We want a small camera drone in our toy range: a palm-size quadcopter with guards round the propellers, and the guards light up. It's for teenagers who fly in the living room and, on calm days up to 35 °C, in the garden. Plan on 100,000 a year. It will sell at about 60 dollars, so the contract maker's price to us can't pass 22 dollars, packed with one battery.

It has to go in a coat pocket: at most 160 by 140 mm, 40 mm high, and 100 g ready to fly. I need 0.16 hours of hover per charge at no more than 22 W, from a single 3.7 V lithium cell, because that's what our battery paperwork covers. It should keep its place indoors when the sticks are let go, and send 1080p video to a phone. The camera must point anywhere from straight down to 60 degrees above level, and stay there in flight. People will fly it into walls at walking pace, say 1.5 m/s, and the blades mustn't touch the wall. The motors should last 200 flights. We'll sell spare batteries and propellers, so both must change at home without tools. It charges through the micro-USB B cable we already pack, from a plain 500 mA port, in under three hours.

The maker is a toy moulder that also builds its own circuit boards and buys in anything with windings. They mould one plastic per shot, have no ultrasonic welder, and assemble by hand, so watch the number of pieces and fiddly joints.

# The design

## What hovering asks of each rotor

I work at 90 g, which leaves a tenth of the mass limit in hand. Each rotor then carries 22.5 g. With a 50 mm propeller and an estimated thrust coefficient of 0.28, full throttle at 26,000 rpm gives 0.28 × 1.225 × 433² × 0.05⁴ = 0.40 N, or 41 g. Four would give 164 g, but the cell's current is to be held to 13 A, which leaves about 141 g, 1.6 times the weight.

| Per rotor | Needed | Available |
|---|---|---|
| Hover, 19,250 rpm | 1.6 mN·m | 2.0 mN·m rated |
| Full throttle, 26,000 rpm | 2.9 mN·m | 2.9 mN·m peak, at 3.6 A |

Shaft power in hover is 4 × 1.58 mN·m × 2,016 rad/s = 12.7 W. Copper loss adds 4 × 2² × 0.3 = 4.8 W and the electronics 0.62 A × 3.3 V = 2 W. With 2.9 W for iron, bearing and converter losses I estimate 22.4 W. In the thinner air at 35 °C the shafts need 12.7 × √(308/288) = 13.1 W, which makes 22.8 W, over the limit.

The cell must give 22.8 W × 0.16 h = 3.6 Wh. A cell of 1,100 mAh holds 4.1 Wh.

## The main choices

| Choice | Taken | Alternative, and why it loses |
|---|---|---|
| Propeller | 50 mm | 40 mm needs 12.7 × 50/40 = 15.9 W at the shafts, 3.2 W further over the 22 W limit. 60 mm makes the aircraft 161 × 141 mm |
| Motor | bought brushless outrunner, direct drive | Brushed motors need simpler drivers, but their brushes would have to last 200 × 0.16 = 32 h |
| Fuselage | board above battery | End to end, 59 mm of board, 65 mm of pack and 18 mm of camera make 142 mm; with a width of 141 mm, neither side keeps to 140 mm |
| Guards | part of the frame | Separate guards add four pieces and four joints, each crossed by light leads |
| Camera tilt | by hand, held by friction | A servo adds a motor, gears and a driver to a 22 dollar product |
| Cell | 1,100 mAh | 900 mAh lasts 3.33/22.8 = 0.15 h. 1,800 mAh needs 3.6 h at 500 mA |

## Packing the rings round a narrow body

The fuselage is 26 mm wide. A 53 mm bore leaves 1.5 mm round the blade tips. With the bores just outside the fuselage, the motors stand 80 mm apart across and 60 mm fore and aft. Rings of 61 mm outside diameter then give 141 × 121 mm.

Upward from the floor come the belly cover, the pack, a 1.35 mm deck, the video module, the flight board and the roof.

## Rings that guard, carry and glow

Each ring has two layers that meet at 19.5 mm height. The lower one has a channel for a strip of seven LEDs, and the upper one closes it. Light has to pass the white ABS, because the maker can't mould a clear band into it.

The motors are taller than the rings, so their seats lie lower. Three spokes slope down to each seat at 23°. Two are 2.1 mm wide. The third is 4.5 mm wide and carries the motor's three leads in a channel. A foot stands under each motor.

Twelve hooks hold the ring tops. A hook that reaches only 3.4 mm below the joint can't bend far enough, so the lower ring's outer wall gives way instead: 19 mm of it is parted from the floor by a slot, and bows out 0.35 mm as the barb passes.

## A camera that stays where it is put

The pod turns on two 3 mm trunnions, trapped between frame and shell. A 1.2 mm silicone O-ring, squeezed to 0.8 mm between pod and cheek, gives an estimated 6 mN·m of friction. The pod's 3 g, even on a 10 mm lever, make only 0.3 mN·m. A lug stops the pod at straight up and straight down. The camera's flat cable lies folded under the flight board, and the fold pays out as the pod turns.

## A battery that slides in from the tail

The pack slides under the deck onto a three-blade plug. A tooth under it drops into a window in a sprung tongue of the belly cover. Two rails under the deck keep the tooth at least 0.8 mm deep. Pressing the tongue's tab with an estimated 4 N frees the pack. The charging socket looks down through the belly, so the pack charges in or out of the aircraft.

## Current, leads and heat

Left alone, full throttle would draw 4 × 3.6 A plus the electronics, about 15 A, which is all that the battery connectors are rated for. The flight software must therefore hold the whole draw to 13 A. The cell may give 15 × 1.1 = 16.5 A, so its protection must open at 15 A. When a blade is blocked, the drivers must cut out at once. None of these three is in the model yet. Motors, lights, flow sensor, video module and battery all plug into the top of the flight board. Air enters under the brow, passes the boards and leaves through slots in the webs. The power key works a latch that cuts the drivers even if the processor hangs.

For holding position, a bought optical flow sensor looks down through the belly, and a barometer sits under foam on the board.

## Pieces and processes

At 100,000 a year moulds pay for themselves, and each large moulding takes over the work of several pieces.

| Piece | Material | Process | What it asks of the shape |
|---|---|---|---|
| Lower frame | ABS | injection moulded | 1.35 mm walls; parting follows the spokes; no slides |
| Upper shell | ABS | injection moulded | 1.25 mm walls; four slides form the barbs |
| Belly cover, power key, pod halves, bezel, battery case | ABS | injection moulded | draft; the pod halves draw along the lens |
| Propellers, two of each hand | PA6 | injection moulded | hub cored out from below |
| Lens window | acrylic | injection moulded | polished cavity |
| Icon panel | PC film | die cut | bowed to the roof |
| Flight and charge boards | FR4 | etched and placed | sockets on the flight board's top |
| Pads and tape | foam | die cut | flat outlines |
| Motors, camera, video and flow modules, cell, lights, switch, connectors, cable tape and sleeve, O-ring, screws | various | bought | |

## Assembly and repair

1. Screw the motors to their seats, lay their leads in the spokes and stick in the light strips.
2. Fit the flow sensor and battery plug to the belly cover, then the cover to the frame.
3. Stick down the video module, lay in the finished pod and tape its cable to the deck.
4. Screw on the flight board and push in the plugs.
5. Close the shell, with its key and foam, using the hooks and seven screws from below.
6. Stick on the icon panel, press on the propellers and slide in the pack. Its lid is cemented, as there is no welder.

For repair, the pack and then the seven screws come out, and the keepers are levered outward. The leads of motors, lights, flow sensor, video module and battery then unplug.

## Check against the brief

- **Size:** met; 141 × 121 mm of the 160 × 140 mm allowed, and 35.4 of 40 mm high when the tilted camera barrel stands tallest.
- **Mass:** not shown; 90 g against 100 g is an estimate until the mouldings, filled boards and leads are added up.
- **Hover power:** missed on the estimate, by 0.8 W at 35 °C. Less mass or motors of lower resistance must win that back, and then it is to be tested.
- **Hover time:** to be tested with the power; 4.07 Wh / 22.8 W = 0.179 h on a full discharge.
- **One 3.7 V cell, 1080p camera, micro-USB B:** met; the video link to the phone, and the fit of the packed cable's grip in the belly's 12 × 7.4 mm opening, are to be tested.
- **35 °C:** to be tested; I expect the board some 36 K above the air. How warm the cell and the motors' ABS seats get is to be worked out.
- **Holding position, and light through the guards:** to be tested.
- **Camera range:** met, 90° up and down, where 60° and 90° are asked. Its hold in flight is to be tested.
- **Wall bumps:** blades clear, met; the ring stands 5.5 mm outside them. Stopping 90 g from 1.5 m/s in 2 mm puts 51 N on a ring on average, and more at the peak, which is to be tested. If the ring gives all 2 mm, it reaches the blade tips, 1.5 mm inside it; its bend is to be worked out, and the ring stiffened or the gap widened to suit.
- **200 flights:** to be tested.
- **Battery change without tools:** met in the layout; the 4 N on the tab and the pull on the plug are to be tested.
- **Propeller change by hand:** to be tested; I expect 35 N.
- **Charging time:** to be tested; about 2.5 h expected.
- **Maker's limits:** met; one plastic per shot and no welding. Hand assembly, with 27 screws and nine plugs on the flight board, is still to be timed.
- **Price:** not costed; pieces, labour and packing must be priced against the 22 dollars before release. Hand tilt, guards in one piece with the frame and bought motors serve it.

These weak spots all stay open, and the second and third can hurt someone:

- The centre of mass lies about 4.6 mm behind the rotors' middle. Each rear rotor carries 26 g of its 41 g, so the margin there is 1.6, and it shrinks as the cell empties. The lift on a nearly empty cell is to be worked out; if it falls short, the pack must move forward.
- Full throttle would run the battery connectors at their 15 A rating, and the protection, set to 18.5 A in the model, opens 2 A above what the cell may give. So the flight software must hold the whole draw to 13 A, and the protection must open at 15 A. Less 0.6 A for the electronics, the motors then keep 12.4 of their 14.4 A and lift about 164 × 12.4/14.4 = 141 g, 1.6 times the weight.
- The guards are open above and below, so fingers can still reach the blades. The drivers are to cut out at once when a blade is blocked, and the leaflet is to warn of the blades. The first blow still lands, and how much it hurts is to be tested; unless it proves harmless, the guards need bars above and below.
- The belly hangs only 2.1 mm above the floor at its lowest, so a hard landing bends the spokes and then strikes it. Longer feet must lift it, within the 40 − 35.4 = 4.6 mm of height still free.

design.py (build123d, millimetres) builds the pieces and their assembly, and ends with product, the parts list, where each made piece names the folder of its shop programs. Its other words: bodies: what moves as one, the first standing still; joins: how the copies of a body hold; joints: a tree, each at 0 in the pose drawn; after: joints that move first; holds_by: the pair that keeps a setting, or hand, or load; flexible: thin and springy; stops: copies that meet at the end of a range; followers: pushed along until they touch; cables: drawn only; order: each copy with the way it comes from, and how far; show: about six seconds of the product at work; comes_out: pulls right out; limbs: a latch, tab or flap that bends as part of its piece; yearly: how many are made in a year; spec: the ratings, loads, sizes and flows of such a product; drives: what moves each axis; balances: it walks, flies, swims or balances. Part 1 of 2:

FILE: design.py
"""Mini camera quadcopter with four lit guard rings. The nose points to -y; left and right are the pilot's, so left is +x."""
import functools
import math

from build123d import *


# ---- all mouldings
WALL = 1.1
ROOF_WALL, FRAME_WALL = 1.25, 1.35  # the two large mouldings want thicker walls to fill
DRAFT = 1.0
LEAN = math.tan(math.radians(DRAFT))

# ---- guard rings; angles are those of the front left ring, and the others mirror it
MOTOR_X, MOTOR_Y = 40, 30
CORNERS = {"front right": (-1, -1), "front left": (1, -1), "rear left": (1, 1), "rear right": (-1, 1)}
RING_OUT, RING_IN = 30.5, 26.5
RING_TOP, SPLIT, RING_BOTTOM = 21.5, 19.5, 16
MOUTH_R, RIM_R, WAIST_R = 2.4, 0.9, 3
RING_STEP, RING_DRAFT = 0.1, 3
BRIDGE_X, DIMPLE_D, DIMPLE_DEEP, TAIL_DIMPLE = 49, 1.4, 0.3, (17.8, 48.6)
WEB_RISE = [(-63, 0), (-48, 0.5), (-36, 4), (-22, 10), (0, 13), (22, 10), (36, 4), (48, 0.5), (63, 0)]  # y, height of the blend up the fuselage
WEB_BLEND = [(8.5, 1), (12, 0.45), (12, 0), (13, 0), (22, 0), (45, 0), (73, 0)]  # the blend's curve: x, share of that height
HOOK_ANGLES = (-121, -23, 42)
HOOK_W, HOOK_T, HOOK_TIP_T, HOOK_R, BARB = 3.8, 1.0, 0.85, 29.2, 0.45
# The spring of each snap is its keeper: 19 of the lower ring's outer wall, 1 thick, parted from the floor by a slot.
# It bows out 0.35 at about 7 N and 1.2 % strain.
KEEPER_R, KEEPER_HALF, KEEPER_SLOT, KEEPER_LEAD = HOOK_R + 0.1, 18.5, 1, 0.2  # its inside, half its arc in degrees, the slot, the lead-in
RELIEF_R, RELIEF_W = 27.6, 8.4  # a flat on the inner wall behind each hook, which the light strip follows: 0.6 stays free behind the hook's tip
LATCH_WINDOW_W, LATCH_WINDOW_TOP = 4.4, 17.25
HOOK_LEDGE = LATCH_WINDOW_TOP - 0.08
NOTCH_ANGLE, NOTCH_W, NOTCH_H = -90, 2, 0.6

# ---- fuselage: y, half width at the split, half width of the roof, height of the roof's edge, crown
HULL = [(-46, 10.9, 10.3, 33.4, 0.8), (-38, 12.1, 10.4, 33.9, 0.8), (-29, 12.7, 10.4, 34.2, 0.9), (-17, 13, 10, 34.4, 0.9), (-4, 13, 9.8, 34.4, 0.9),
        (10, 13, 9.7, 33.8, 0.9), (23, 12.9, 9.5, 32.5, 0.9), (35, 12.6, 9.1, 30.6, 0.9), (45, 11.9, 8.6, 28, 0.9)]
SHOULDER_R, EDGE_R = 0.7, 0.5
TAIL_Y, TAIL_R, TAIL_DRAFT = 44, 26, 8
CHEEK = [(-27, 35.6), (-34, 33.6), (-40, 30.2), (-43.6, 25), (-44.8, SPLIT)]  # the cheeks' front edge, y and z
CHEEK_TIP_Y, CHEEK_TIP_R = -45.2, 2.6
HUMP_R, HUMP_Z, HUMP_X, HUMP_LEAN = 2.6, 22.8, 12.5, 8  # on each cheek, over the pod's bearing
NOSE_HALF, BROW_Y, BROW_Z, BROW_T = 9.5, -29.5, 31, 1.3
PANEL_Y, PANEL_W, PANEL_L, PANEL_CORNER = -16.6, 15.6, 18.4, 1.5
PANEL_T, PANEL_FLOOR, PANEL_BOW, PANEL_RIM = 0.3, 34.75, 56, 0.55
KEY_Y, KEY_D, KEY_TOP, KEY_PLAY = 0.8, 3.9, 35.3, 0.4
SYMBOL_D, SYMBOL_LINE, SYMBOL_DEEP, SYMBOL_GAP = 4.9, 0.5, 0.2, 2.2  # the ring round the key and the bar on it
KEY_ARM_Z, KEY_ARM_W, KEY_ARM_T, KEY_STEM_D = 31.8, 2, 1, 1.8
KEY_PEG_Y, KEY_PEG_D, KEY_EYE_D = 12.3, 1.6, 3.8
KEY_ROOT = KEY_PEG_Y - KEY_EYE_D / 2 - 0.2

# ---- spokes and motor seats
WIRE_SPOKE, THIN_SPOKES = 140, (20, -100)
SPOKE_LOW, SPOKE_HIGH = 9.2, 17.6  # centre line at the seat and at the ring
SPOKE_W, SPOKE_H, WIRE_SPOKE_W, WIRE_SPOKE_H = 2.1, 2.6, 4.5, 3.2
SEAT_R, SEAT_TOP, SEAT_BOTTOM = 7, 11.6, 7.2
SPOKE_SLOPE = math.degrees(math.atan2(SPOKE_HIGH - SPOKE_LOW, RING_IN - SEAT_R))
WIRE_WAY_W, WIRE_WAY = 2.3, (-0.5, 0.5)  # the channel's width; its floor and roof from the spoke's centre line
WIRE_WINDOW, SPOKE_FLARE = (18, 23.5), 2
WIRE_SLIT, PLUG_WAY_W = 1, 4.7  # the gaps beside the tabs that keep the leads in; the holes that their plug passes
FOOT_D, FOOT_TIP_D = 3.8, 2.8
PEG_D, PEG_H = 2, 1

# ---- motor, size 1003: an outrunner of 9 teeth and 12 magnets
MOTOR_Z = 11.2
CAN_D, CAN_FROM, CAN_TO = 12.4, 1.4, 6
CAN_T = 0.6  # the can carries the magnets' flux
CAP_TOP, CAP_HUB_D, CAP_HUB_TOP = 7.1, 4.6, 8.1
SHAFT_D, SHAFT_TOP = 1.5, 11.2
MOUNT_PCD, MOUNT_ANGLES = 6.6, (60, 180, 300)  # three M1.4, from the lead outlet

# ---- propeller, 2 inch: radius, half width, blade angle, thickness. Nylon, with edges of 0.55, since ABS or thinner edges won't fill
PROP_Z, HUB_D, HUB_H, PROP_R = MOTOR_Z + CAP_HUB_TOP, 8.4, 3.7, 25
BLADE = [(3, 3, 30, 1.3), (7, 4.6, 28, 1.15), (11.5, 5.8, 25, 1.0), (16, 5.6, 22, 0.95), (21, 4.8, 19, 0.9), (26, 3.9, 16, 0.9)]
BLADE_LEAD = [(3.2, 1.9), (7, 3.3), (11.5, 4.4), (18, 4.1), (24.8, 2.7)]
BLADE_TRAIL = [(3.2, -1.9), (7, -3.9), (11.5, -5.3), (18, -4.5), (24.8, -2.7)]
BLADE_Z, BLADE_CAMBER, TIP_R = 1.65, 0.02, 1.6
PROP_GRIP = 0.02  # press on the shaft's knurled end: about 35 N, on or off by hand
PROP_ANGLES = {"front right": 72, "front left": 46, "rear left": 68, "rear right": 31}

# ---- camera pod, about its pivot; the lens looks along -y
POD_Y, POD_Z, POD_TILT, POD_SWING = -37.7, 24, 18, 90
POD_HALF, POD_HIGH, POD_FRONT, POD_BACK = 8.7, 8.2, 7.2, 7.2
POD_FRONT_R, POD_BACK_R, POD_EDGE_R = 5.8, 3.8, 2
BARREL_D, BARREL_ROOT_D, BARREL_END = 11.8, 14.4, 10
BEZEL_D, BEZEL_T, GLASS_Z, GLASS_D, GLASS_T = 9.6, 1.8, 1.0, 7.3, 1.0
TRUNNION_D, TRUNNION_END, TRUNNION_PLAY = 3, 10.45, 0.2
SLOT_END, COLLAR_D, STOP_R, STOP_HALF = 10.75, 4.8, 5.6, 15
FRICTION_CORD = 1.2  # the O-ring, squeezed between pod and cheek, holds with about 6 mN m
POD_SCREW_X, POD_SCREW_Y = 5.95, 1.2
CAMERA_W, CAMERA_BACK, CAMERA_FRONT, CAMERA_LENS_D = 8.5, -1, -4.2, 6.8
PAD_W, PAD_T, PAD_SQUEEZE = 4, 1.5, 0.5  # foam behind the camera
CRADLE_X, CRADLE_Z, CRADLE_PLAY = 3, 3.1, 0.03  # a rib at each of the camera's corners keeps the horizon within half a degree
FLEX_X, FLEX_Z, FLEX_W, FLEX_SLOT = -1.7, 3.6, 5.1, (5.9, 1.2)  # 16 ways at 0.3 pitch

# ---- screws and bosses: thread-forming screws of 1.4
SCREW_D, PILOT_D, PILOT_DRAFT, CLEAR_D, BOSS_D, HEAD_ROOM = 1.4, 1.15, 0.7, 1.6, 3.2, 3.1
SHELL_SCREWS, SHELL_HEAD_Z, SHELL_JOINT_Z = [(8.2, -25.6), (-8.2, -25.6), (0, 39.6)], 20, 21.2
BELLY_SCREWS, LUG_T = [(15.2, 0), (13.9, 41.5)], 2  # on each side
FLOOR = RING_BOTTOM + FRAME_WALL  # of the ring channels and the webs
BRIDGE_SCREW_X = 48  # its boss stands clear of the wall at the waist
WEB_BOSSES, WEB_BOSS_Z = (BELLY_SCREWS[0][0], BRIDGE_SCREW_X), FLOOR - 0.35  # they stand in recesses in the web's floor
WEB_VENT_X, ACCESS_D = 22.5, 3

# ---- belly and battery
BAY_HALF, BAY_TOP, BAY_FRONT = 10.6, SPLIT - FRAME_WALL, -27.4
BELLY_Z, BELLY_END, BELLY_R, CHIN = 2.5, 43.6, 2.4, 1.6
BULKHEAD_Y = -21.3
FLOOR_END, RAIL_X, RAIL_H = 37, 7.6, 0.15  # two rails under the deck keep the pack down on its latch
LATCH_ROOT, LATCH_END, LATCH_W, LATCH_T, LATCH_SWING = 26, 49, 12, 1.5, 5  # about 4 N on its tab free the pack, at 1.1 % strain
TOOTH_Y, TOOTH_W, TOOTH_L, TOOTH_H = 41.6, 5, 3.2, 1
TOOTH_PLAY = 0.3  # behind the tooth when the pack is on its stops, so that any pack latches in any aircraft
GRIP_RIBS, GRIP_W, GRIP_H = (42.2, 44), 1, 0.35
PACK_HALF, PACK_FRONT, PACK_END, PACK_WALL = 10.2, -19.1, 46.2, 1.0
PACK_BOTTOM, PACK_SPLIT, PACK_TOP = 3.7, 10.9, 17.9
CELL_W, CELL_H, CELL_L, CELL_Y = 18, 11, 54, -8.9  # size 111854, with a tenth of its height free to swell
CHARGER_Y, CHARGER_W, CHARGER_H, CHARGER_T = -13.3, 18, 12, 1.0
CHARGER_Z = (PACK_BOTTOM + PACK_TOP) / 2
CONTACT_Z, CONTACT_PITCH = 13.7, 2.5
USB_Y, USB_SLOT, USB_PLUG = CHARGER_Y - CHARGER_T - 1.3, (8.6, 3.5), (12, 7.4)  # micro-USB B, facing down: room for the socket and for the plug's grip
CELL_TABS = [(-6.4, 14.2), (6.4, 14.2)]  # x and z of the pads on the charge board
CELL_SENSE = [(5.4, 15.8), (7.4, 15.8)]  # those for the cell's thermistor
FLOW_Y, FLOW_W, FLOW_L, FLOW_Z, FLOW_LENS_D = -24.2, 11, 5.4, 6.1, 3.6

# ---- boards and lights
BOARD_Z, BOARD_T, BOARD_HALF, BOARD_FRONT, BOARD_END = 26, 1.0, 9, -25, 34
BOARD_NOTCH, BOARD_TAPER = (6, -23.2), (8.4, 24)  # the notches clear the nose bosses; from y = 24 it narrows with the tail
BOARD_POSTS, BOARD_HOLE = [(x, y) for y in (-4, 25.6) for x in (6.3, -6.3)], 1.7
BOARD_TOP, CEILING, ANTENNA_PAD = BOARD_Z + BOARD_T, 33.1, (7.9, 22.3)
MOTOR_SOCKET, LIGHT_SOCKET, TAIL_SOCKET = (5.5, 14.3), (6.15, 1.9), (4.1, 30.9)  # x and y, mirrored to the other side and corners
SOCKET_PITCH, SOCKET_BACK, SOCKET_MOUTH, SOCKET_H, SOCKET_WALL, LEAD_Z = 1.2, -2, 2.5, 1.4, 0.5, 0.9
PLUG_GRIP = 0.03  # each plug is so much wider than its socket
POWER_Y, POWER_PITCH, POWER_W, POWER_H, POWER_MOUTH, POWER_GRIP = -5, 3, 7, 4, 6, 3.5
POWER_LANES, DECK_OPENING = (1.7, 3.2), (0.9, -24, 8.6, 4.4)  # x of the two power leads; x, y and size of the hole that they come up through
SWITCH_H, PLUNGER_H, SWITCH_TRAVEL = 1.4, 0.5, 0.25
PLUNGER_TOP = BOARD_TOP + SWITCH_H + PLUNGER_H
KEY_SWING = math.degrees(SWITCH_TRAVEL / (KEY_ROOT - KEY_Y))
BAROMETER, FOAM_LIFT, FOAM_W, FOAM_T, FOAM_CORNER = (0, 16.6), 0.7, 4, 6, 0.6
VIDEO_W, VIDEO_L, VIDEO_Y, VIDEO_AERIAL = 14.6, 21, 10.5, (5, 8.6)
TAPE_W, TAPE_L, TAPE_T, TAPE_CORNER = 12, 18, 1, 1
FLEX_T, FLEX_TAPE_Y, FLEX_TAPE_W = 0.4, -7.8, 3
LOOP_Y, LOOP_PITCH = (-19, -11.5), 2.4  # the flat cable's slack, folded under the board
LIGHT_FROM, LIGHT_TO, LIGHT_COUNT, LIGHT_R = -131, 58, 7, RING_IN + FRAME_WALL + 0.05
LIGHT_W, LIGHT_T = 2, 0.1


def polar(r, angle):
    return r * math.cos(math.radians(angle)), r * math.sin(math.radians(angle))


def level(z):
    return Plane.XY.offset(z)


def across(y):
    """A sketch plane across the fuselage at y, with x and z as its axes."""
    return Plane.XZ.offset(-y)


def four(shape):
    """What belongs to the front left ring, and its mirror images for the other three."""
    rear = shape.mirror(Plane.XZ)
    return [shape, rear, shape.mirror(Plane.YZ), rear.mirror(Plane.YZ)]


def radial(angle):
    """The place on the front left motor's axis whose x points out at this angle."""
    return Location((MOTOR_X, -MOTOR_Y, 0), (0, 0, angle))


def tapered(sketch, z0, z1, taper=DRAFT):
    """A sketch drawn from z0 to z1, narrowing on its way."""
    return extrude(sketch.moved(Pos(0, 0, z0)), amount=abs(z1 - z0), dir=(0, 0, math.copysign(1, z1 - z0)), taper=taper, mode=Mode.PRIVATE)


def pin(x, y, z0, z1, d, taper=DRAFT):
    """A boss, peg or cored hole of diameter d at z0 that narrows toward z1."""
    foot = Plane((x, y, z0), z_dir=(0, 0, math.copysign(1, z1 - z0)))
    if not taper:
        return Solid.make_cylinder(d / 2, abs(z1 - z0), foot)
    return Solid.make_cone(d / 2, d / 2 - abs(z1 - z0) * math.tan(math.radians(taper)), abs(z1 - z0), foot)


def block(x0, x1, y0, y1, z0, z1, taper=0):
    """A rib, pad or pocket of these sizes at z0 that narrows toward z1."""
    inset = abs(z1 - z0) * math.tan(math.radians(taper))
    rims = [Wire.make_polygon([(x0 + k, y0 + k, z), (x1 - k, y0 + k, z), (x1 - k, y1 - k, z), (x0 + k, y1 - k, z)]) for z, k in ((z0, 0), (z1, inset))]
    return Solid.make_loft(rims, ruled=True) if taper else Solid.make_box(x1 - x0, y1 - y0, abs(z1 - z0), Plane((x0, y0, min(z0, z1))))


def turned(profile, axis=Axis.Z):
    """The solid of a profile of (radius, height) points about z, or of (radius, y) points about y."""
    corners = [(r, 0, h) if axis == Axis.Z else (r, h, 0) for r, h in profile]
    return Solid.revolve(Face(Wire.make_polygon(corners)), 360, axis)


# ======================================================================== the skin
@functools.cache
def hull(wall=0.0):
    """The fuselage from below the split to the roof; with a wall, the room inside it."""
    low = RING_BOTTOM - 2 - wall
    with BuildPart() as part:
        for y, half, roof, edge, crown in HULL:
            foot = half + (half - roof) * (SPLIT - low) / (edge - SPLIT)
            with BuildSketch(across(y)) as section:
                with BuildLine():
                    Polyline((wall - roof, edge - wall), (wall - foot, low), (foot - wall, low), (roof - wall, edge - wall))
                    ThreePointArc((roof - wall, edge - wall), (0, edge + crown - wall), (wall - roof, edge - wall))
                make_face()
                fillet(section.vertices().group_by(Axis.Y)[-1], SHOULDER_R)
        loft()
        lean = math.tan(math.radians(TAIL_DRAFT))
        round_end = pin(0, TAIL_Y - TAIL_R, SPLIT - 10, 40, 2 * (TAIL_R - wall + 10 * lean), TAIL_DRAFT)
        add(block(-15, 15, TAIL_Y - 12, TAIL_Y + 6, 10, 38) - round_end, mode=Mode.SUBTRACT)
    return part.part


@functools.cache
def fuselage():
    """The hull with the cheeks' curve at its nose."""
    with BuildPart() as part:
        add(hull())
        with BuildSketch(Plane.YZ):
            with BuildLine():
                Spline(*CHEEK)
                Polyline(CHEEK[-1], (CHEEK_TIP_Y, 10), (-50, 10), (-50, 40), (CHEEK[0][0], 40), CHEEK[0])
            make_face()
        extrude(amount=15, both=True, mode=Mode.SUBTRACT)
        ends = part.faces().filter_by(lambda face: face.geom_type in (GeomType.CONE, GeomType.EXTRUSION) or face.center().Y < CHEEK[-1][0])
        fillet(ends.edges().filter_by(lambda edge: edge.bounding_box().max.Z > SPLIT + 1), EDGE_R)
    return part.part


def wing_plan(inset=0.0):
    """Two rings and the web between them, on the left side, without the bores."""
    with BuildSketch() as plan:
        with Locations((MOTOR_X, MOTOR_Y), (MOTOR_X, -MOTOR_Y)):
            Circle(RING_OUT - inset)
        with Locations((NOSE_HALF - 0.1, 0)):
            Rectangle(MOTOR_X - NOSE_HALF, 2 * (MOTOR_Y - 4), align=(Align.MIN, Align.CENTER))
        with BuildSketch(mode=Mode.ADD):
            reach = RING_OUT + WAIST_R
            waist_x = MOTOR_X + math.sqrt(reach ** 2 - MOTOR_Y ** 2)
            Polygon((MOTOR_X, -MOTOR_Y), (waist_x, 0), (MOTOR_X, MOTOR_Y), (MOTOR_X - 5, 0), align=None)
            with Locations((waist_x, 0)):
                Circle(WAIST_R + inset, mode=Mode.SUBTRACT)
    return plan.sketch


@functools.cache
def wing(wall=0.0):
    """The top of the left rings and their web, which climbs up the fuselage; with a wall, the room under it."""
    low, top = RING_BOTTOM - wall, RING_TOP - wall
    with BuildPart() as part:
        for y, rise in WEB_RISE:
            with BuildSketch(across(y)):
                with BuildLine():
                    blend = Bezier(*[(x - 0.6 * wall, top + share * rise) for x, share in WEB_BLEND])
                    Polyline(blend @ 1, ((blend @ 1).X, low), ((blend @ 0).X, low), blend @ 0)
                make_face()
        loft()
        for y in (MOTOR_Y, -MOTOR_Y):
            add(pin(MOTOR_X, y, 0, 40, 2 * (RING_IN + wall), 0), mode=Mode.SUBTRACT)
        crest = part.faces().filter_by(GeomType.BSPLINE).filter_by(lambda f: f.center().Z > SPLIT).sort_by(SortBy.AREA)[-1]
        fillet([e for w in crest.inner_wires() for e in w.edges()], MOUTH_R - wall)
        extrude(wing_plan(wall), amount=40, mode=Mode.INTERSECT)
        if not wall:
            crest = part.faces().filter_by(GeomType.BSPLINE).filter_by(lambda f: len(f.inner_wires()) == 2).sort_by(Axis.Z)[-1]
            fillet(crest.outer_wire().edges().filter_by(lambda e: e.bounding_box().max.X > MOTOR_X), RIM_R)
    return part.part


# ======================================================================== upper shell
def both(shape):
    return [shape, shape.mirror(Plane.YZ)]


def mirrored(places):
    return [(side * x, y) for x, y in places for side in (1, -1)]


def ring_roots(grow=0.0):
    """Where the rings run into the fuselage, and their channels end."""
    return four(block(0, 16 - grow, -50, -24 - grow, 10, 30))


@functools.cache
def upper_room(wall):
    """The hollow of the upper shell: fuselage, webs and ring grooves."""
    with BuildPart() as part:
        add(both(wing(wall)))
        add(ring_roots(ROOF_WALL - wall), mode=Mode.SUBTRACT)
        add(hull(wall) & block(-20, 20, BROW_Y + BROW_T - 0.5 - (ROOF_WALL - wall) * 2, 60, 10, 40, 2))
    return part.part


def trunnion_slots():
    """The slots up the inside of the cheeks, which end in the upper halves of the pod's bearings."""
    r = (TRUNNION_D + TRUNNION_PLAY) / 2
    with BuildPart() as part:
        with BuildSketch(Plane.YZ.offset(NOSE_HALF - 0.2)):
            with BuildLine():
                Polyline((POD_Y - r, POD_Z), (POD_Y - r - 0.2, SPLIT - 1), (POD_Y + r + 0.2, SPLIT - 1), (POD_Y + r, POD_Z))
                ThreePointArc((POD_Y + r, POD_Z), (POD_Y, POD_Z + r), (POD_Y - r, POD_Z))
            make_face()
        extrude(amount=SLOT_END - NOSE_HALF + 0.4, dir=(1, 0, 0))
        add(block(NOSE_HALF - 1, SLOT_END + 0.03, POD_Y - 5, POD_Y + 5, SPLIT - 1, POD_Z + 2, DRAFT), mode=Mode.INTERSECT)
    return both(part.part)


def brow_window():
    with BuildPart() as part:
        with BuildSketch(across(BROW_Y - 2)):
            Polygon((NOSE_HALF - 0.1, SPLIT - 1), (NOSE_HALF - 0.35, BROW_Z - 1.8), (NOSE_HALF - 1.7, BROW_Z), (1.7 - NOSE_HALF, BROW_Z), (0.35 - NOSE_HALF, BROW_Z - 1.8), (0.1 - NOSE_HALF, SPLIT - 1), align=None)
        extrude(amount=BROW_T + 2.6, dir=(0, 1, 0))
    return part.part


def panel_plan(grow=0.0):
    with BuildSketch() as plan:
        with Locations((0, PANEL_Y)):
            RectangleRounded(PANEL_W + 2 * grow, PANEL_L + 2 * grow, PANEL_CORNER + grow)
    return plan.sketch


def roof_bow(top):
    """The cylinder that the icon panel lies on, or one about the same axis."""
    return Solid.make_cylinder(PANEL_BOW + top - PANEL_FLOOR, 30, Plane((0, PANEL_Y - 15, PANEL_FLOOR - PANEL_BOW), x_dir=(1, 0, 0), z_dir=(0, 1, 0)))


def hook():
    """A snap hook under the ring top, on the x axis of its ring."""
    back, ledge, tip = HOOK_R - HOOK_T, HOOK_LEDGE, RING_BOTTOM + 0.15
    with BuildPart() as part:
        with BuildSketch(Plane.XZ):
            Polygon((HOOK_R - HOOK_TIP_T, tip), (HOOK_R, tip), (HOOK_R + BARB, ledge - 0.2), (HOOK_R + BARB, ledge), (HOOK_R, ledge), (HOOK_R, SPLIT - KEEPER_LEAD), (HOOK_R + KEEPER_LEAD, SPLIT),
                    (RING_OUT - 0.7, SPLIT), (RING_OUT - 0.7, RING_TOP - 0.7), (back - 0.06, RING_TOP - 0.7), align=None)
        extrude(amount=HOOK_W / 2, both=True)
    return part.part


def cheek_hump():
    """The round hump on the left cheek, outside the pod's bearing."""
    face = Plane((HUMP_X, POD_Y, HUMP_Z), x_dir=(0, 1, 0), z_dir=(polar(1, HUMP_LEAN)[0], 0, polar(1, HUMP_LEAN)[1]))
    with BuildPart() as part:
        with BuildSketch(face):
            with BuildLine():
                crown = CenterArc((0, 0), HUMP_R, HUMP_LEAN, 180 - 2 * HUMP_LEAN)
                foot = PolarLine(crown @ 0, HUMP_Z - SPLIT - 0.3, HUMP_LEAN - 90) @ 1
                Polyline(foot, (-foot.X, foot.Y), crown @ 1)
            make_face()
        extrude(amount=-1.5)
        fillet(part.faces().filter_by(face).sort_by(Axis.X)[-1].edges().sort_by(Axis.Z)[1:], 0.6)
    return part.part


def key_bore():
    return pin(0, KEY_Y, KEY_ARM_Z, KEY_TOP + 0.5, KEY_D + KEY_PLAY + 0.15)


@functools.cache
def make_upper_shell():
    with BuildPart() as part:
        add(fuselage())
        add(both(wing()))
        add(block(-80, 80, -70, 70, 0, SPLIT), mode=Mode.SUBTRACT)
        add(upper_room(ROOF_WALL), mode=Mode.SUBTRACT)

        # the nose: the opening between the cheeks, the window under the brow, and the pod's bearings
        with BuildSketch(mode=Mode.PRIVATE) as opening:
            with Locations((0, BROW_Y - 12)):
                RectangleRounded(2 * NOSE_HALF, 24, 1)
        add(tapered(opening.sketch, SPLIT - 1, 38, -0.5), mode=Mode.SUBTRACT)
        add(brow_window(), mode=Mode.SUBTRACT)
        add(both(cheek_hump()))
        add(trunnion_slots(), mode=Mode.SUBTRACT)

        # under the roof: the pad under the icon panel, the peg for the power key and the screw bosses
        inner = [block(-PANEL_W / 2 - 0.9, PANEL_W / 2 + 0.9, PANEL_Y - PANEL_L / 2 - 1, PANEL_Y + PANEL_L / 2 + 1, 36, CEILING, DRAFT),
                 pin(0, KEY_PEG_Y, 36, KEY_ARM_Z + KEY_ARM_T, KEY_EYE_D - 0.4) + pin(0, KEY_PEG_Y, KEY_ARM_Z + KEY_ARM_T, KEY_ARM_Z - 0.5, KEY_PEG_D, 3)]
        inner += [pin(x, y, 36, SHELL_JOINT_Z, BOSS_D + 0.5) for x, y in SHELL_SCREWS]
        inner += both(block(SHELL_SCREWS[0][0], 13, SHELL_SCREWS[0][1] - 0.9, SHELL_SCREWS[0][1] + 0.9, 36, SHELL_JOINT_Z + 0.3, DRAFT))
        inner += [block(-0.8, 0.8, SHELL_SCREWS[2][1], TAIL_Y, 36, SHELL_JOINT_Z + 0.3, DRAFT)]
        add([feature & hull(ROOF_WALL / 2) for feature in inner])
        add([pin(x, y, SHELL_JOINT_Z, SHELL_HEAD_Z + 5.8, PILOT_D, PILOT_DRAFT) for x, y in SHELL_SCREWS], mode=Mode.SUBTRACT)
        in_wall = wing().moved(Pos(-0.3 * ROOF_WALL, 0, -0.5 * ROOF_WALL))
        for x, deep in zip(WEB_BOSSES, (RING_TOP - 0.6, RING_TOP - 0.95)):
            add(both(pin(x, 0, RING_TOP + 7, WEB_BOSS_Z, BOSS_D + 0.4) & in_wall))
            add(both(pin(x, 0, WEB_BOSS_Z, deep, PILOT_D, PILOT_DRAFT)), mode=Mode.SUBTRACT)
        add([copy for angle in HOOK_ANGLES for copy in four(hook().moved(radial(angle)))])

        # on the roof: the panel's recess with its rim, the power key's bore with its ring, and the dimples on the bridges and the rear rings
        add(tapered(panel_plan(0.1), CEILING, 37, 0) - roof_bow(PANEL_FLOOR), mode=Mode.SUBTRACT)
        add(tapered(panel_plan(PANEL_RIM), CEILING, 37, 0) - roof_bow(PANEL_FLOOR + PANEL_T), mode=Mode.SUBTRACT)
        add(key_bore(), mode=Mode.SUBTRACT)
        with BuildSketch(level(KEY_TOP - 2 * SYMBOL_DEEP)):
            with Locations((0, KEY_Y)):
                Circle(SYMBOL_D / 2)
                Rectangle(SYMBOL_GAP, SYMBOL_D, align=(Align.CENTER, Align.MIN), mode=Mode.SUBTRACT)
        extrude(amount=1, mode=Mode.SUBTRACT)
        for x, y in ((BRIDGE_X, 0), TAIL_DIMPLE):
            add(both(pin(x, y, RING_TOP + 0.3, RING_TOP - DIMPLE_DEEP, DIMPLE_D + 0.3, 25)), mode=Mode.SUBTRACT)
    return part.part


def make_power_key():
    """A cap on a spring arm, whose eye is cemented on a peg under the roof. Its stem stands on the switch's plunger."""
    with BuildPart() as part:
        add(pin(0, KEY_Y, KEY_ARM_Z, KEY_TOP, KEY_D + 0.13))
        chamfer(part.edges().sort_by(Axis.Z)[-1], 0.15)
        with BuildSketch(level(KEY_ARM_Z)):
            with Locations((0, KEY_Y)):
                Rectangle(KEY_ARM_W, KEY_PEG_Y - KEY_Y, align=(Align.CENTER, Align.MIN))
            with Locations((0, KEY_PEG_Y)):
                Circle(KEY_EYE_D / 2)
                Circle(KEY_PEG_D / 2 + 0.03, mode=Mode.SUBTRACT)
        extrude(amount=KEY_ARM_T)
        add(pin(0, KEY_Y, KEY_ARM_Z, PLUNGER_TOP, KEY_STEM_D))
        with BuildSketch(level(KEY_TOP - SYMBOL_DEEP)):
            with Locations((0, KEY_Y + 1.2)):
                SlotOverall(3, SYMBOL_LINE, rotation=90)
        extrude(amount=1, mode=Mode.SUBTRACT)
    return part.part


# ======================================================================== lower frame
def keel_outline(inset, z):
    """The fuselage's outline at the split, drawn in by inset and laid at height z."""
    side = [(half - inset, y, z) for y, half, *_ in HULL[1:-1]]
    corner_x = HULL[-1][1] + 0.25 - inset
    corner_y = TAIL_Y - TAIL_R + math.sqrt((TAIL_R - inset) ** 2 - corner_x ** 2)
    side = [(HULL[0][1] + 0.2 - inset, CHEEK[-1][0] + inset, z), *side, (corner_x, corner_y, z)]
    other = [(-x, y, z) for x, y, z in side[::-1]]
    return Wire([Edge.make_spline([Vector(p) for p in side]), Edge.make_three_point_arc(side[-1], (0, TAIL_Y - inset, z), other[0]),
                 Edge.make_spline([Vector(p) for p in other]), Edge.make_line(other[-1], side[0])])


@functools.cache
def lower_room(wall):
    """The ring channels and the hollow of the web on the left side."""
    floor = FLOOR - (FRAME_WALL - wall)
    with BuildPart() as part:
        add(tapered(wing_plan(wall + RING_STEP), SPLIT + 1, floor))
        add([pin(MOTOR_X, y, floor - 1, SPLIT + 2, 2 * (RING_IN + wall + 0.06)) for y in (MOTOR_Y, -MOTOR_Y)], mode=Mode.SUBTRACT)
        add([block(0, BAY_HALF + wall + 0.06, -50, 50, floor - 1, SPLIT + 2, DRAFT), *ring_roots(FRAME_WALL - wall)], mode=Mode.SUBTRACT)
    return part.part


def spoke_frame(angle):
    """Its x runs up the spoke's centre line from the seat's rim."""
    return radial(angle) * Location((SEAT_R, 0, SPOKE_LOW), (0, -SPOKE_SLOPE, 0))


def spoke(angle, width, height):
    """It flares into the seat and into the ring."""
    length, (run, grow) = math.hypot(RING_IN - SEAT_R, SPOKE_HIGH - SPOKE_LOW), polar(SPOKE_FLARE, 45)
    half, wide = width / 2, width / 2 + SPOKE_FLARE - grow
    start, end = -0.7 - width / 8, length + 0.4
    with BuildPart() as part:
        with BuildSketch(level(-height / 2)):
            with BuildLine():
                RadiusArc((start, wide), (start + run, half), -SPOKE_FLARE)
                Line((start + run, half), (end - run, half))
                RadiusArc((end - run, half), (end, wide), -SPOKE_FLARE)
                mirror(about=Plane.XZ)
                Line((start, wide), (start, -wide))
                Line((end, wide), (end, -wide))
            make_face()
        extrude(amount=height, dir=(0, 0, 1))
        fillet(part.edges().filter_by(lambda e: e.center().Y ** 2 > 0.1 and e.center().Z ** 2 > 0.1), 0.9)
    return part.part.moved(spoke_frame(angle))


def under_spoke(r0, r1, half, lift):
    """All that lies under the wide spoke, between two radii, up to lift above its centre line."""
    slope = math.radians(SPOKE_SLOPE)
    height = lambda r: SPOKE_LOW + (r - SEAT_R) * math.tan(slope) + lift / math.cos(slope)
    with BuildPart() as part:
        with BuildSketch(Plane.XZ):
            Polygon((r0, SEAT_BOTTOM - 1), (r1, SEAT_BOTTOM - 1), (r1, height(r1)), (r0, height(r0)), align=None)
        extrude(amount=half, both=True)
    return part.part.moved(radial(WIRE_SPOKE))


def wire_window():
    """The window in the wide spoke, through which the mould forms the two tabs that keep the leads in."""
    return block(*WIRE_WINDOW, -WIRE_WAY_W / 2, WIRE_WAY_W / 2, SPOKE_LOW, SPLIT).moved(radial(WIRE_SPOKE))


def keeper_slots(low=RING_BOTTOM - 1):
    """The slots that part the keepers from the floor, each with the lead-in for its hook."""
    inside, lead = KEEPER_R - KEEPER_SLOT, KEEPER_R + KEEPER_LEAD
    section = Face(Wire.make_polygon([(r, 0, z) for r, z in ((inside, low), (KEEPER_R, low), (KEEPER_R, SPLIT - 2 * KEEPER_LEAD), (lead, SPLIT), (lead, SPLIT + 1), (inside, SPLIT + 1))]))
    return [Solid.revolve(section, 2 * KEEPER_HALF, Axis.Z).moved(radial(angle - KEEPER_HALF)) for angle in HOOK_ANGLES]


def latch_windows():
    return [block(RELIEF_R + 0.15, RING_OUT + 1, -LATCH_WINDOW_W / 2, LATCH_WINDOW_W / 2, RING_BOTTOM - 1, LATCH_WINDOW_TOP).moved(radial(angle)) for angle in HOOK_ANGLES]


@functools.cache
def lower_quarter():
    """The bottom of the front left ring with half its web, its spokes, motor seat and foot."""
    bore = [(0, RING_BOTTOM - 1), (RING_IN + 1.5, RING_BOTTOM - 1), (RING_IN + 0.04, RING_BOTTOM + 0.45), (RING_IN, SPOKE_HIGH), (RING_IN + 0.06, SPLIT + 1), (0, SPLIT + 1)]
    recess_r = CAN_D / 2 - 0.25
    with BuildPart() as part:
        add(tapered(wing_plan(RING_STEP), SPLIT, RING_BOTTOM, RING_DRAFT))
        fillet(part.faces().sort_by(Axis.Z)[0].edges().filter_by(GeomType.CIRCLE).filter_by(lambda e: e.bounding_box().max.X > MOTOR_X), 0.6)
        add(block(0, 80, 0, 70, 0, 30), mode=Mode.SUBTRACT)
        add(turned(bore).moved(radial(180)), mode=Mode.SUBTRACT)
        add(turned([(0, SEAT_BOTTOM), (SEAT_R - 0.45, SEAT_BOTTOM), (SEAT_R - 0.08, SEAT_BOTTOM + 0.5), (SEAT_R, SPOKE_LOW), (SEAT_R - 0.08, SEAT_TOP), (0, SEAT_TOP)]).moved(radial(80)))
        add([spoke(WIRE_SPOKE, WIRE_SPOKE_W, WIRE_SPOKE_H), *[spoke(angle, SPOKE_W, SPOKE_H) for angle in THIN_SPOKES]])
        add(lower_room(FRAME_WALL), mode=Mode.SUBTRACT)

        # the seat: a recess that centres the motor, hollow below, with the foot in its middle
        add([pin(MOTOR_X, -MOTOR_Y, SEAT_TOP, MOTOR_Z, 2 * recess_r, 0), pin(MOTOR_X, -MOTOR_Y, SEAT_BOTTOM - 1, MOTOR_Z - 1.4, 2 * (SEAT_R - FRAME_WALL - 0.05))], mode=Mode.SUBTRACT)
        add(turned([(0, 0), (FOOT_TIP_D / 2 - 0.4, 0), (FOOT_TIP_D / 2, 0.4), (FOOT_D / 2, MOTOR_Z - 1), (0, MOTOR_Z - 1)]).moved(radial(0)))
        add([pin(*polar(MOUNT_PCD / 2, angle), MOTOR_Z - 1.5, SEAT_TOP, CLEAR_D, 0).moved(radial(WIRE_SPOKE)) for angle in MOUNT_ANGLES], mode=Mode.SUBTRACT)

        # the leads' way: their plug passes a slot in the seat and one in the web's floor, and between these they are laid past two tabs into the channel under the wide spoke
        half, middle = WIRE_WAY_W / 2, sum(WIRE_WINDOW) / 2
        ways = [block(2.4, 5.3, -half, half, MOTOR_Z - 1.5, SEAT_TOP), block(3.4, 5, -PLUG_WAY_W / 2, PLUG_WAY_W / 2, MOTOR_Z - 1.5, SEAT_TOP),
                block(LIGHT_R + 0.1, LIGHT_R + 2.1, -PLUG_WAY_W / 2, PLUG_WAY_W / 2, RING_BOTTOM - 1, FLOOR + 0.1),
                block(WIRE_WINDOW[0], middle, half - WIRE_SLIT, half, SPOKE_LOW, SPLIT), block(middle, WIRE_WINDOW[1], -half, WIRE_SLIT - half, SPOKE_LOW, SPLIT),
                block(middle - WIRE_SLIT / 2, middle + WIRE_SLIT / 2, -half, half, SPOKE_LOW, SPLIT)]
        add(under_spoke(5, WIRE_WINDOW[0], half, WIRE_WAY[1]), mode=Mode.SUBTRACT)
        add(under_spoke(WIRE_WINDOW[1], RING_IN + 2.2, half, WIRE_WAY[1]), mode=Mode.SUBTRACT)
        add(wire_window() - under_spoke(5, RING_IN, 2, WIRE_WAY[0]), mode=Mode.SUBTRACT)
        for way in ways:
            add(way.moved(radial(WIRE_SPOKE)), mode=Mode.SUBTRACT)

        # the ring: keepers, flats and windows for the hooks, the notch at its tip and the small peg under it
        add(keeper_slots(), mode=Mode.SUBTRACT)
        for angle in HOOK_ANGLES:
            add(block(RELIEF_R - 0.05, LIGHT_R + 0.2, -RELIEF_W / 2, RELIEF_W / 2, SPLIT + 1, FLOOR, DRAFT).moved(radial(angle)), mode=Mode.SUBTRACT)
            add(block(RELIEF_R + 0.15, HOOK_R, -LATCH_WINDOW_W / 2, LATCH_WINDOW_W / 2, RING_BOTTOM, FLOOR + 0.1).moved(radial(angle)), mode=Mode.SUBTRACT)
        add(latch_windows(), mode=Mode.SUBTRACT)
        add(block(RING_OUT - 1, RING_OUT + 1, -NOTCH_W / 2, NOTCH_W / 2, RING_BOTTOM - 1, RING_BOTTOM + NOTCH_H).moved(radial(NOTCH_ANGLE)), mode=Mode.SUBTRACT)
        add(pin(RING_IN + 1.6, 0, RING_BOTTOM + 0.2, RING_BOTTOM - PEG_H, PEG_D, 12).moved(radial(THIN_SPOKES[1])))
    return part.part


def sector(r0, r1, middle, half):
    """A piece of a ring about the origin of a sketch, half degrees to each side of middle."""
    with BuildSketch() as sketch:
        with BuildLine():
            outer = CenterArc((0, 0), r1, middle - half, 2 * half)
            inner = CenterArc((0, 0), r0, middle - half, 2 * half)
            Line(inner @ 0, outer @ 0)
            Line(inner @ 1, outer @ 1)
        make_face()
    return sketch.sketch


@functools.cache
def make_lower_frame():
    seat_r = (TRUNNION_D + TRUNNION_PLAY) / 2
    with BuildPart() as part:
        add(four(lower_quarter()))
        keel = Solid.make_loft([keel_outline(RING_STEP, SPLIT), keel_outline(RING_STEP + 0.25, RING_BOTTOM)], ruled=True)
        keel = keel.fillet(CHEEK_TIP_R, [keel.edges().group_by(Axis.Z)[0].sort_by(Axis.Y)[0]])
        add(keel.cut(*both(lower_room(FRAME_WALL / 2))))

        # the tunnel for the battery under the deck with its two rails, and the opening for the pod
        add(block(-BAY_HALF - 0.06, BAY_HALF + 0.06, BAY_FRONT, 60, RING_BOTTOM - 1, BAY_TOP, DRAFT), mode=Mode.SUBTRACT)
        add(both(block(RAIL_X - 0.6, RAIL_X + 0.6, LATCH_ROOT, TOOTH_Y, BAY_TOP, BAY_TOP - RAIL_H, 45)))
        add(block(-NOSE_HALF - 0.08, NOSE_HALF + 0.08, -60, BAY_FRONT - WALL, RING_BOTTOM - 1, SPLIT, DRAFT), mode=Mode.SUBTRACT)

        # tongues with the lower halves of the pod's bearings, each with a buttress; the right one is the tilt stop
        tongue = block(NOSE_HALF + 0.05, SLOT_END - 0.02, POD_Y - seat_r - 0.08, POD_Y + seat_r + 0.08, SPLIT, POD_Z - 1, DRAFT)
        add(both(tongue - Solid.make_cylinder(seat_r, 5, Plane((NOSE_HALF - 1, POD_Y, POD_Z), z_dir=(1, 0, 0)))))
        (near_y, near_z), (far_y, far_z) = [polar(r, STOP_HALF - 90) for r in (TRUNNION_D / 2 + FRICTION_CORD + 0.3, STOP_R + 0.1)]
        with BuildSketch(Plane.YZ.offset(-POD_HALF - 0.15)):
            with Locations((POD_Y, POD_Z)):
                Polygon((near_y, near_z), (-near_y, near_z), (-far_y, far_z), (-far_y, far_z - 1.5), (far_y, far_z - 1.5), (far_y, far_z), align=None)
        buttress = extrude(amount=-1)
        mirror(buttress, Plane.YZ)

        # on the deck: posts for the flight board, corners for the video module, and the ways for wires and air
        add([pin(x, y, SPLIT, BOARD_Z, BOSS_D + 0.25) for x, y in BOARD_POSTS])
        add([pin(x, y, BOARD_Z, BOARD_Z - 4.8, PILOT_D, PILOT_DRAFT) for x, y in BOARD_POSTS], mode=Mode.SUBTRACT)
        for y in (VIDEO_Y - VIDEO_L / 2 + 3, VIDEO_Y + VIDEO_L / 2 - 3):
            add(both(block(VIDEO_W / 2 + 0.1, VIDEO_W / 2 + 1.3, y - 1, y + 1, SPLIT, SPLIT + TAPE_T + 0.8, DRAFT)))
        with BuildSketch(level(BAY_TOP - 0.5)):
            with Locations(DECK_OPENING[:2]):
                RectangleRounded(*DECK_OPENING[2:], 0.8)
            with Locations((0, -14), (0, 33)):
                with GridLocations(3, 0, 5, 1):
                    SlotOverall(7, 1.4, rotation=90)
        extrude(amount=2, mode=Mode.SUBTRACT)

        # the air that enters under the brow and passes the boards leaves through the webs' floors
        with BuildSketch(level(RING_BOTTOM)):
            with Locations((WEB_VENT_X, 0), (-WEB_VENT_X, 0)):
                with GridLocations(3, 0, 3, 1):
                    SlotOverall(8, 1.4, rotation=90)
        extrude(amount=FRAME_WALL, mode=Mode.SUBTRACT)

        # screw holes; those in the deck have their heads sunk
        add([pin(x, y, SPLIT, SHELL_JOINT_Z, HEAD_ROOM + 2.2) for x, y in SHELL_SCREWS])
        add([pin(x, y, BAY_TOP - 1, SHELL_HEAD_Z, HEAD_ROOM + 0.1) for x, y in SHELL_SCREWS], mode=Mode.SUBTRACT)
        add([pin(x, y, SHELL_HEAD_Z, SHELL_JOINT_Z, CLEAR_D, 0) for x, y in SHELL_SCREWS], mode=Mode.SUBTRACT)
        for x in WEB_BOSSES:
            add(both(pin(x, 0, RING_BOTTOM, FLOOR, CLEAR_D, 0)) + both(pin(x, 0, WEB_BOSS_Z, FLOOR, BOSS_D + 0.4, 0)), mode=Mode.SUBTRACT)
        add(both(pin(*BELLY_SCREWS[1], RING_BOTTOM, SPLIT, PILOT_D, PILOT_DRAFT)), mode=Mode.SUBTRACT)
    return part.part


# ======================================================================== belly cover
def belly(wall):
    """The tray under the deck, with its sloping chin; with a wall, its hollow, which is open at the top and the tail."""
    half, front, low = BAY_HALF + WALL - wall, BAY_FRONT - WALL + wall, BELLY_Z + wall
    with BuildPart() as part:
        add(block(-half, half, front, LATCH_END + 2, RING_BOTTOM + wall, low, DRAFT))
        chamfer(part.faces().sort_by(Axis.Z)[0].edges().sort_by(Axis.Y)[0], CHIN - 0.6 * wall)
        sides = part.edges().filter_by(lambda e: abs(e.center().X) > half - 1 and e.center().Y < BELLY_END and e.center().Z < RING_BOTTOM - 1)
        fillet(sides, BELLY_R - wall)
    return part.part


@functools.cache
def make_belly_cover():
    floor = BELLY_Z + WALL
    with BuildPart() as part:
        add(belly(0))
        add(belly(WALL), mode=Mode.SUBTRACT)
        with BuildSketch(Plane.YZ):  # the end slopes, and leaves the pack's sides free to be gripped
            Polygon((FLOOR_END, BELLY_Z - 1), (BELLY_END + 9, BELLY_Z - 1), (BELLY_END + 9, RING_BOTTOM + 1), (BELLY_END, RING_BOTTOM + 1), (BELLY_END, RING_BOTTOM - LUG_T - 0.5),
                    (FLOOR_END, BELLY_Z + BELLY_R + 0.5), align=None)
        extrude(amount=15, both=True, mode=Mode.SUBTRACT)

        # the bulkhead, with a notch for the battery plug and two stops for the pack
        add(block(-15, 15, BULKHEAD_Y - 0.1, BULKHEAD_Y + WALL + 0.1, BELLY_Z, RING_BOTTOM, 0.5) & belly(WALL / 2))
        add(block(-3.6, 3.6, BULKHEAD_Y - 1, BULKHEAD_Y + 2, RING_BOTTOM, CONTACT_Z - 2.3, DRAFT), mode=Mode.SUBTRACT)
        add(both(block(6.3, 7.6, BULKHEAD_Y + 0.5, PACK_FRONT + 0.04, floor, floor + 5, 0.7)))

        # two ledges and a window for the flow sensor, the opening for the charging plug, the vents, and the driver's way to the nose screws
        add(both(block(FLOW_W / 2 - 1.2, FLOW_W / 2 + 1.1, FLOW_Y - 1.5, FLOW_Y + 1.5, floor, FLOW_Z + 0.8, DRAFT)))
        add(block(-FLOW_W / 2 - 0.1, FLOW_W / 2 + 0.1, FLOW_Y - 2, FLOW_Y + 2, FLOW_Z, FLOW_Z + 2), mode=Mode.SUBTRACT)
        add(pin(0, FLOW_Y + 0.4, BELLY_Z, floor, FLOW_LENS_D + 0.3, 0), mode=Mode.SUBTRACT)
        with BuildSketch(level(BELLY_Z)):
            with Locations((0, USB_Y)):
                RectangleRounded(*USB_PLUG, 1.5)
            with Locations((0, -3), (0, 12)):
                with GridLocations(3, 0, 5, 1):
                    SlotOverall(12, 1.3, rotation=90)
        extrude(amount=WALL, mode=Mode.SUBTRACT)
        add([pin(x, y, BELLY_Z - 1, floor + BELLY_R, ACCESS_D, 0) for x, y in SHELL_SCREWS[:2]], mode=Mode.SUBTRACT)

        # the latch: a thickened tongue of the floor, whose window takes the pack's tooth and lets the driver reach the tail screw.
        # Its end stands out behind the pack as the tab that frees it.
        with BuildSketch(level(floor)) as tongue:
            with Locations((0, LATCH_ROOT)):
                RectangleRounded(LATCH_W + 5, 11, 1.5)
                Rectangle(LATCH_W, LATCH_END - LATCH_ROOT, align=(Align.CENTER, Align.MIN))
            fillet(tongue.vertices().group_by(Axis.Y)[-1], 2)
        extrude(amount=-LATCH_T)
        with BuildSketch(level(floor)):
            with Locations(*mirrored([(LATCH_W / 2 + 0.6, LATCH_ROOT + 12)])):
                SlotOverall(24, 1.2, rotation=90)
            with Locations((0, TOOTH_Y + TOOTH_PLAY)):
                RectangleRounded(TOOTH_W + 1.6, TOOTH_L + 0.9, 0.3, align=(Align.CENTER, Align.MAX))
        extrude(amount=-LATCH_T, mode=Mode.SUBTRACT)
        chamfer(part.edges().filter_by(lambda e: e.center().Y > LATCH_END - 1.5).group_by(Axis.Z)[-1], 0.45)

        # lugs for the screws
        for x, y in BELLY_SCREWS:
            with BuildSketch(level(RING_BOTTOM - LUG_T), mode=Mode.PRIVATE) as lug:
                with Locations((x, y)):
                    RectangleRounded(3.8, 3.8, 1.2)
                    Rectangle(x - BAY_HALF - WALL / 2, 3.8, align=(Align.MAX, Align.CENTER))
                    Circle(CLEAR_D / 2, mode=Mode.SUBTRACT)
            add(both(extrude(lug.sketch, amount=LUG_T, mode=Mode.PRIVATE)))
    return part.part


# ======================================================================== battery pack
def pack_half(rim_to, wall=0.0):
    """The case from its split down or up to rim_to; with a wall, its hollow."""
    way = math.copysign(1, rim_to - PACK_SPLIT)
    with BuildPart() as part:
        add(block(wall - PACK_HALF, PACK_HALF - wall, PACK_FRONT + wall, PACK_END - wall, PACK_SPLIT - way * wall, rim_to - way * wall, 0.5))
        fillet(part.edges().filter_by(lambda e: way * (e.center().Z - PACK_SPLIT) > 1), 1.7 - wall)
    return part.part


def pack_window():
    """The notch in the lid's front wall for the blade socket."""
    return block(-4.6, 4.6, PACK_FRONT - 1, PACK_FRONT + 2, PACK_SPLIT, CONTACT_Z + 2.4, DRAFT)

def pack_case(rim_to):
    """A half of the case, with the slots for the charge board."""
    way = math.copysign(1, rim_to - PACK_SPLIT)
    with BuildPart() as part:
        add(pack_half(rim_to))
        add(pack_half(rim_to, PACK_WALL), mode=Mode.SUBTRACT)
        for y in (CHARGER_Y - CHARGER_T - 1.1, CHARGER_Y + 0.1):
            add([rib & pack_half(rim_to, PACK_WALL / 2) for rib in both(block(PACK_HALF - 1.9, PACK_HALF, y, y + 1, rim_to, PACK_SPLIT + way * 2, 0.5))])
    return part.part


@functools.cache
def make_battery_tray():
    with BuildPart() as part:
        add(pack_case(PACK_BOTTOM))
        with BuildSketch(level(PACK_BOTTOM)):
            with Locations((0, USB_Y)):
                RectangleRounded(*USB_SLOT, 0.4)
        extrude(amount=PACK_WALL, mode=Mode.SUBTRACT)
        with BuildSketch(Plane.YZ):  # the tooth that the latch holds: a ramp of 30 degrees going in, and a square back
            tip = PACK_BOTTOM - TOOTH_H
            Polygon((TOOTH_Y, PACK_BOTTOM), (TOOTH_Y - TOOTH_L, PACK_BOTTOM), (TOOTH_Y - TOOTH_L + TOOTH_H / math.tan(math.radians(30)), tip), (TOOTH_Y, tip), align=None)
        extrude(amount=TOOTH_W / 2, both=True)
        for y in GRIP_RIBS:  # ribs to pull it by
            add(both(block(PACK_HALF - 0.5, PACK_HALF + GRIP_H, y - GRIP_W / 2, y + GRIP_W / 2, PACK_SPLIT, PACK_BOTTOM + 2, DRAFT)))
        inside = PACK_HALF - PACK_WALL
        for y in (PACK_FRONT + 1.7, CELL_Y - 2):  # tabs that locate the lid
            add(both(block(inside - 1.2, inside + 0.3, y - 0.1, y + 1.3, PACK_BOTTOM + PACK_WALL / 2, PACK_SPLIT, 0.5) & pack_half(PACK_BOTTOM, PACK_WALL / 2)))
            add(both(block(inside - 1.1, inside - 0.05, y, y + 1.2, PACK_SPLIT, PACK_SPLIT + 1.5, 3)))
    return part.part


@functools.cache
def make_battery_lid():
    with BuildPart() as part:
        add(pack_case(PACK_TOP))
        add(pack_window(), mode=Mode.SUBTRACT)
    return part.part


# ======================================================================== propellers
def blade_sheet(thick=True):
    """The twisted, cambered sheet that a blade is cut from; without thickness, all that lies under its middle, for the mould."""
    with BuildPart() as part:
        for r, half, angle, t in BLADE:
            reach, t = (1.15 * half, t) if thick else (8, 0)
            middle = lambda y: BLADE_Z + y * math.tan(math.radians(angle)) - BLADE_CAMBER * y * y
            arc = lambda way: [(-reach, middle(-reach) + way * t / 8), (0, BLADE_Z + BLADE_CAMBER * reach ** 2 + way * t * 7 / 8), (reach, middle(reach) + way * t / 8)]
            top, under = arc(1), arc(-1) if thick else [(-reach, -10), (0, -10), (reach, -10)]
            with BuildSketch(Plane.YZ.offset(r)):
                with BuildLine():
                    Bezier(*top)
                    Bezier(*under)
                    Line(top[0], under[0])
                    Line(top[-1], under[-1])
                make_face()
        loft()
    return part.part


@functools.cache
def make_propeller_ccw():
    with BuildPart(mode=Mode.PRIVATE) as blade:
        with BuildSketch(level(-5)) as outline:
            with BuildLine():
                Spline(*BLADE_LEAD)
                Spline(*BLADE_TRAIL)
                Line(BLADE_LEAD[0], BLADE_TRAIL[0])
                ThreePointArc(BLADE_LEAD[-1], (PROP_R, 0), BLADE_TRAIL[-1])
            make_face()
            fillet(outline.vertices().group_by(Axis.X)[-1], TIP_R)
        extrude(amount=12, dir=(0, 0, 1))
        add(blade_sheet(), mode=Mode.INTERSECT)
    with BuildPart() as part:
        add(turned([(0, 0), (HUB_D / 2 - 0.03, 0), (HUB_D / 2, BLADE_Z), (HUB_D / 2 - 0.03, HUB_H - 0.2), (HUB_D / 2 - 0.25, HUB_H), (0, HUB_H)]).rotate(Axis.Z, 60))
        with PolarLocations(0, 3):
            add(blade.part)
        add(turned([(1.8, 0), (HUB_D / 2 - 1.1, 0), (HUB_D / 2 - 1.15, HUB_H - 1.2), (1.85, HUB_H - 1.2)]), mode=Mode.SUBTRACT)  # cored out from below
        bore = (SHAFT_D - PROP_GRIP) / 2
        add(turned([(0, 0), (bore + 0.3, 0), (bore, 0.3), (bore, HUB_H), (0, HUB_H)]), mode=Mode.SUBTRACT)
    return part.part


@functools.cache
def make_propeller_cw():
    with BuildPart() as part:
        add(make_propeller_ccw())
        mirror(about=Plane.XZ, mode=Mode.REPLACE)
    return part.part


# ======================================================================== motor, bought; its leads leave toward +x
TUBE_D, BUSH_D, BUSH_L, BUSH_Z = 4, 3, 1.2, (0.8, 4.3)
STATOR_D, STATOR_Z, TEETH, TOOTH_STEM, MAGNETS, AIR_GAP = 9.8, (2.5, 5.5), 9, 0.8, 12, 0.15
BASE_T = 1.7


def make_motor_base():
    with BuildPart() as part:
        add(turned([(1.6, 0), (CAN_D / 2 - 0.4, 0), (CAN_D / 2 - 0.4, CAN_FROM - 0.25), (4.6, CAN_FROM - 0.25), (4.6, BASE_T), (TUBE_D / 2, BASE_T),
                    (TUBE_D / 2, STATOR_Z[1]), (BUSH_D / 2, STATOR_Z[1]), (BUSH_D / 2, BUSH_Z[0]), (1.6, BUSH_Z[0])]))
        add([pin(*polar(MOUNT_PCD / 2, angle), 0, BASE_T, SCREW_D, 0) for angle in MOUNT_ANGLES], mode=Mode.SUBTRACT)
        add(block(2.5, 4.3, -1.2, 1.2, 0, BASE_T), mode=Mode.SUBTRACT)
    return part.part


def make_motor_bush():
    with BuildPart() as part:
        add(turned([(SHAFT_D / 2 + 0.015, 0), (BUSH_D / 2, 0), (BUSH_D / 2, BUSH_L), (SHAFT_D / 2 + 0.015, BUSH_L)]))
    return part.part


def make_motor_stator():
    with BuildPart() as part:
        with BuildSketch(level(STATOR_Z[0])):
            Circle(STATOR_D / 2)
            Circle(STATOR_D / 2 - 0.4, mode=Mode.SUBTRACT)
            with PolarLocations(STATOR_D / 2, TEETH, 180 / TEETH):
                Rectangle(1.4, 0.7, mode=Mode.SUBTRACT)
            with PolarLocations(0, TEETH):
                Rectangle(STATOR_D / 2 - 0.2, TOOTH_STEM, align=(Align.MIN, Align.CENTER))
            Circle(TUBE_D / 2 + 0.5)
            Circle(TUBE_D / 2, mode=Mode.SUBTRACT)
        extrude(amount=STATOR_Z[1] - STATOR_Z[0])
    return part.part


def make_motor_winding():
    high, middle = STATOR_Z[1] - STATOR_Z[0], sum(STATOR_Z) / 2
    with BuildPart(mode=Mode.PRIVATE) as coil:
        for r, wide, tall in ((2.6, 1.6, high + 0.9), (4.25, 2.5, high + 1.3)):
            with BuildSketch(Plane.YZ.offset(r)):
                with Locations((0, middle)):
                    RectangleRounded(wide, tall, 0.7)
        loft()
        add(block(2, 5, -TOOTH_STEM / 2, TOOTH_STEM / 2, *STATOR_Z), mode=Mode.SUBTRACT)
    with BuildPart() as part:
        with PolarLocations(0, TEETH):
            add(coil.part)
        add(turned([(2.3, STATOR_Z[0] - 0.6), (3, STATOR_Z[0] - 0.6), (3, STATOR_Z[0] - 0.2), (2.3, STATOR_Z[0] - 0.2)]))  # the links between the coils
    return part.part


def make_motor_can():
    with BuildPart() as part:
        add(turned([(CAN_D / 2 - CAN_T, CAN_FROM), (CAN_D / 2, CAN_FROM), (CAN_D / 2, CAN_TO), (CAN_D / 2 - CAN_T, CAN_TO)]))
    return part.part


def make_motor_magnets():
    inside = STATOR_D / 2 + AIR_GAP
    with BuildPart() as part:
        with BuildSketch(level(STATOR_Z[0] - 0.1)):
            Circle(CAN_D / 2 - CAN_T)
            Circle(inside, mode=Mode.SUBTRACT)
            with PolarLocations(inside, MAGNETS):
                Rectangle(0.6, 0.4, mode=Mode.SUBTRACT)
        extrude(amount=STATOR_Z[1] - STATOR_Z[0] + 0.2)
    return part.part


def make_motor_cap():
    spigot, low, roof = CAN_D / 2 - CAN_T, STATOR_Z[1] + 0.1, CAP_TOP - 0.65
    with BuildPart() as part:
        add(turned([(SHAFT_D / 2, low - 0.05), (1.4, low - 0.05), (1.4, roof), (spigot - 0.7, roof), (spigot - 0.5, low), (spigot, low), (spigot, CAN_TO), (CAN_D / 2, CAN_TO),
                    (CAN_D / 2, CAN_TO + 0.5), (CAN_D / 2 - 0.65, CAP_TOP), (CAP_HUB_D / 2, CAP_TOP), (CAP_HUB_D / 2, CAP_HUB_TOP), (SHAFT_D / 2, CAP_HUB_TOP)]))
        with BuildSketch(level(CAN_TO)) as windows:
            with PolarLocations(0, 5):
                add(sector(3, 5.1, 0, 25))
            fillet(windows.vertices(), 0.6)
        extrude(amount=2, mode=Mode.SUBTRACT)
    return part.part


def make_motor_shaft():
    """The shaft, with the collar that is pressed on below the lower bush."""
    with BuildPart() as part:
        add(turned([(0, 0.2), (1.3, 0.2), (1.3, BUSH_Z[0] - 0.05), (SHAFT_D / 2, BUSH_Z[0] - 0.05), (SHAFT_D / 2, SHAFT_TOP - 0.2), (SHAFT_D / 2 - 0.2, SHAFT_TOP), (0, SHAFT_TOP)]))
    return part.part
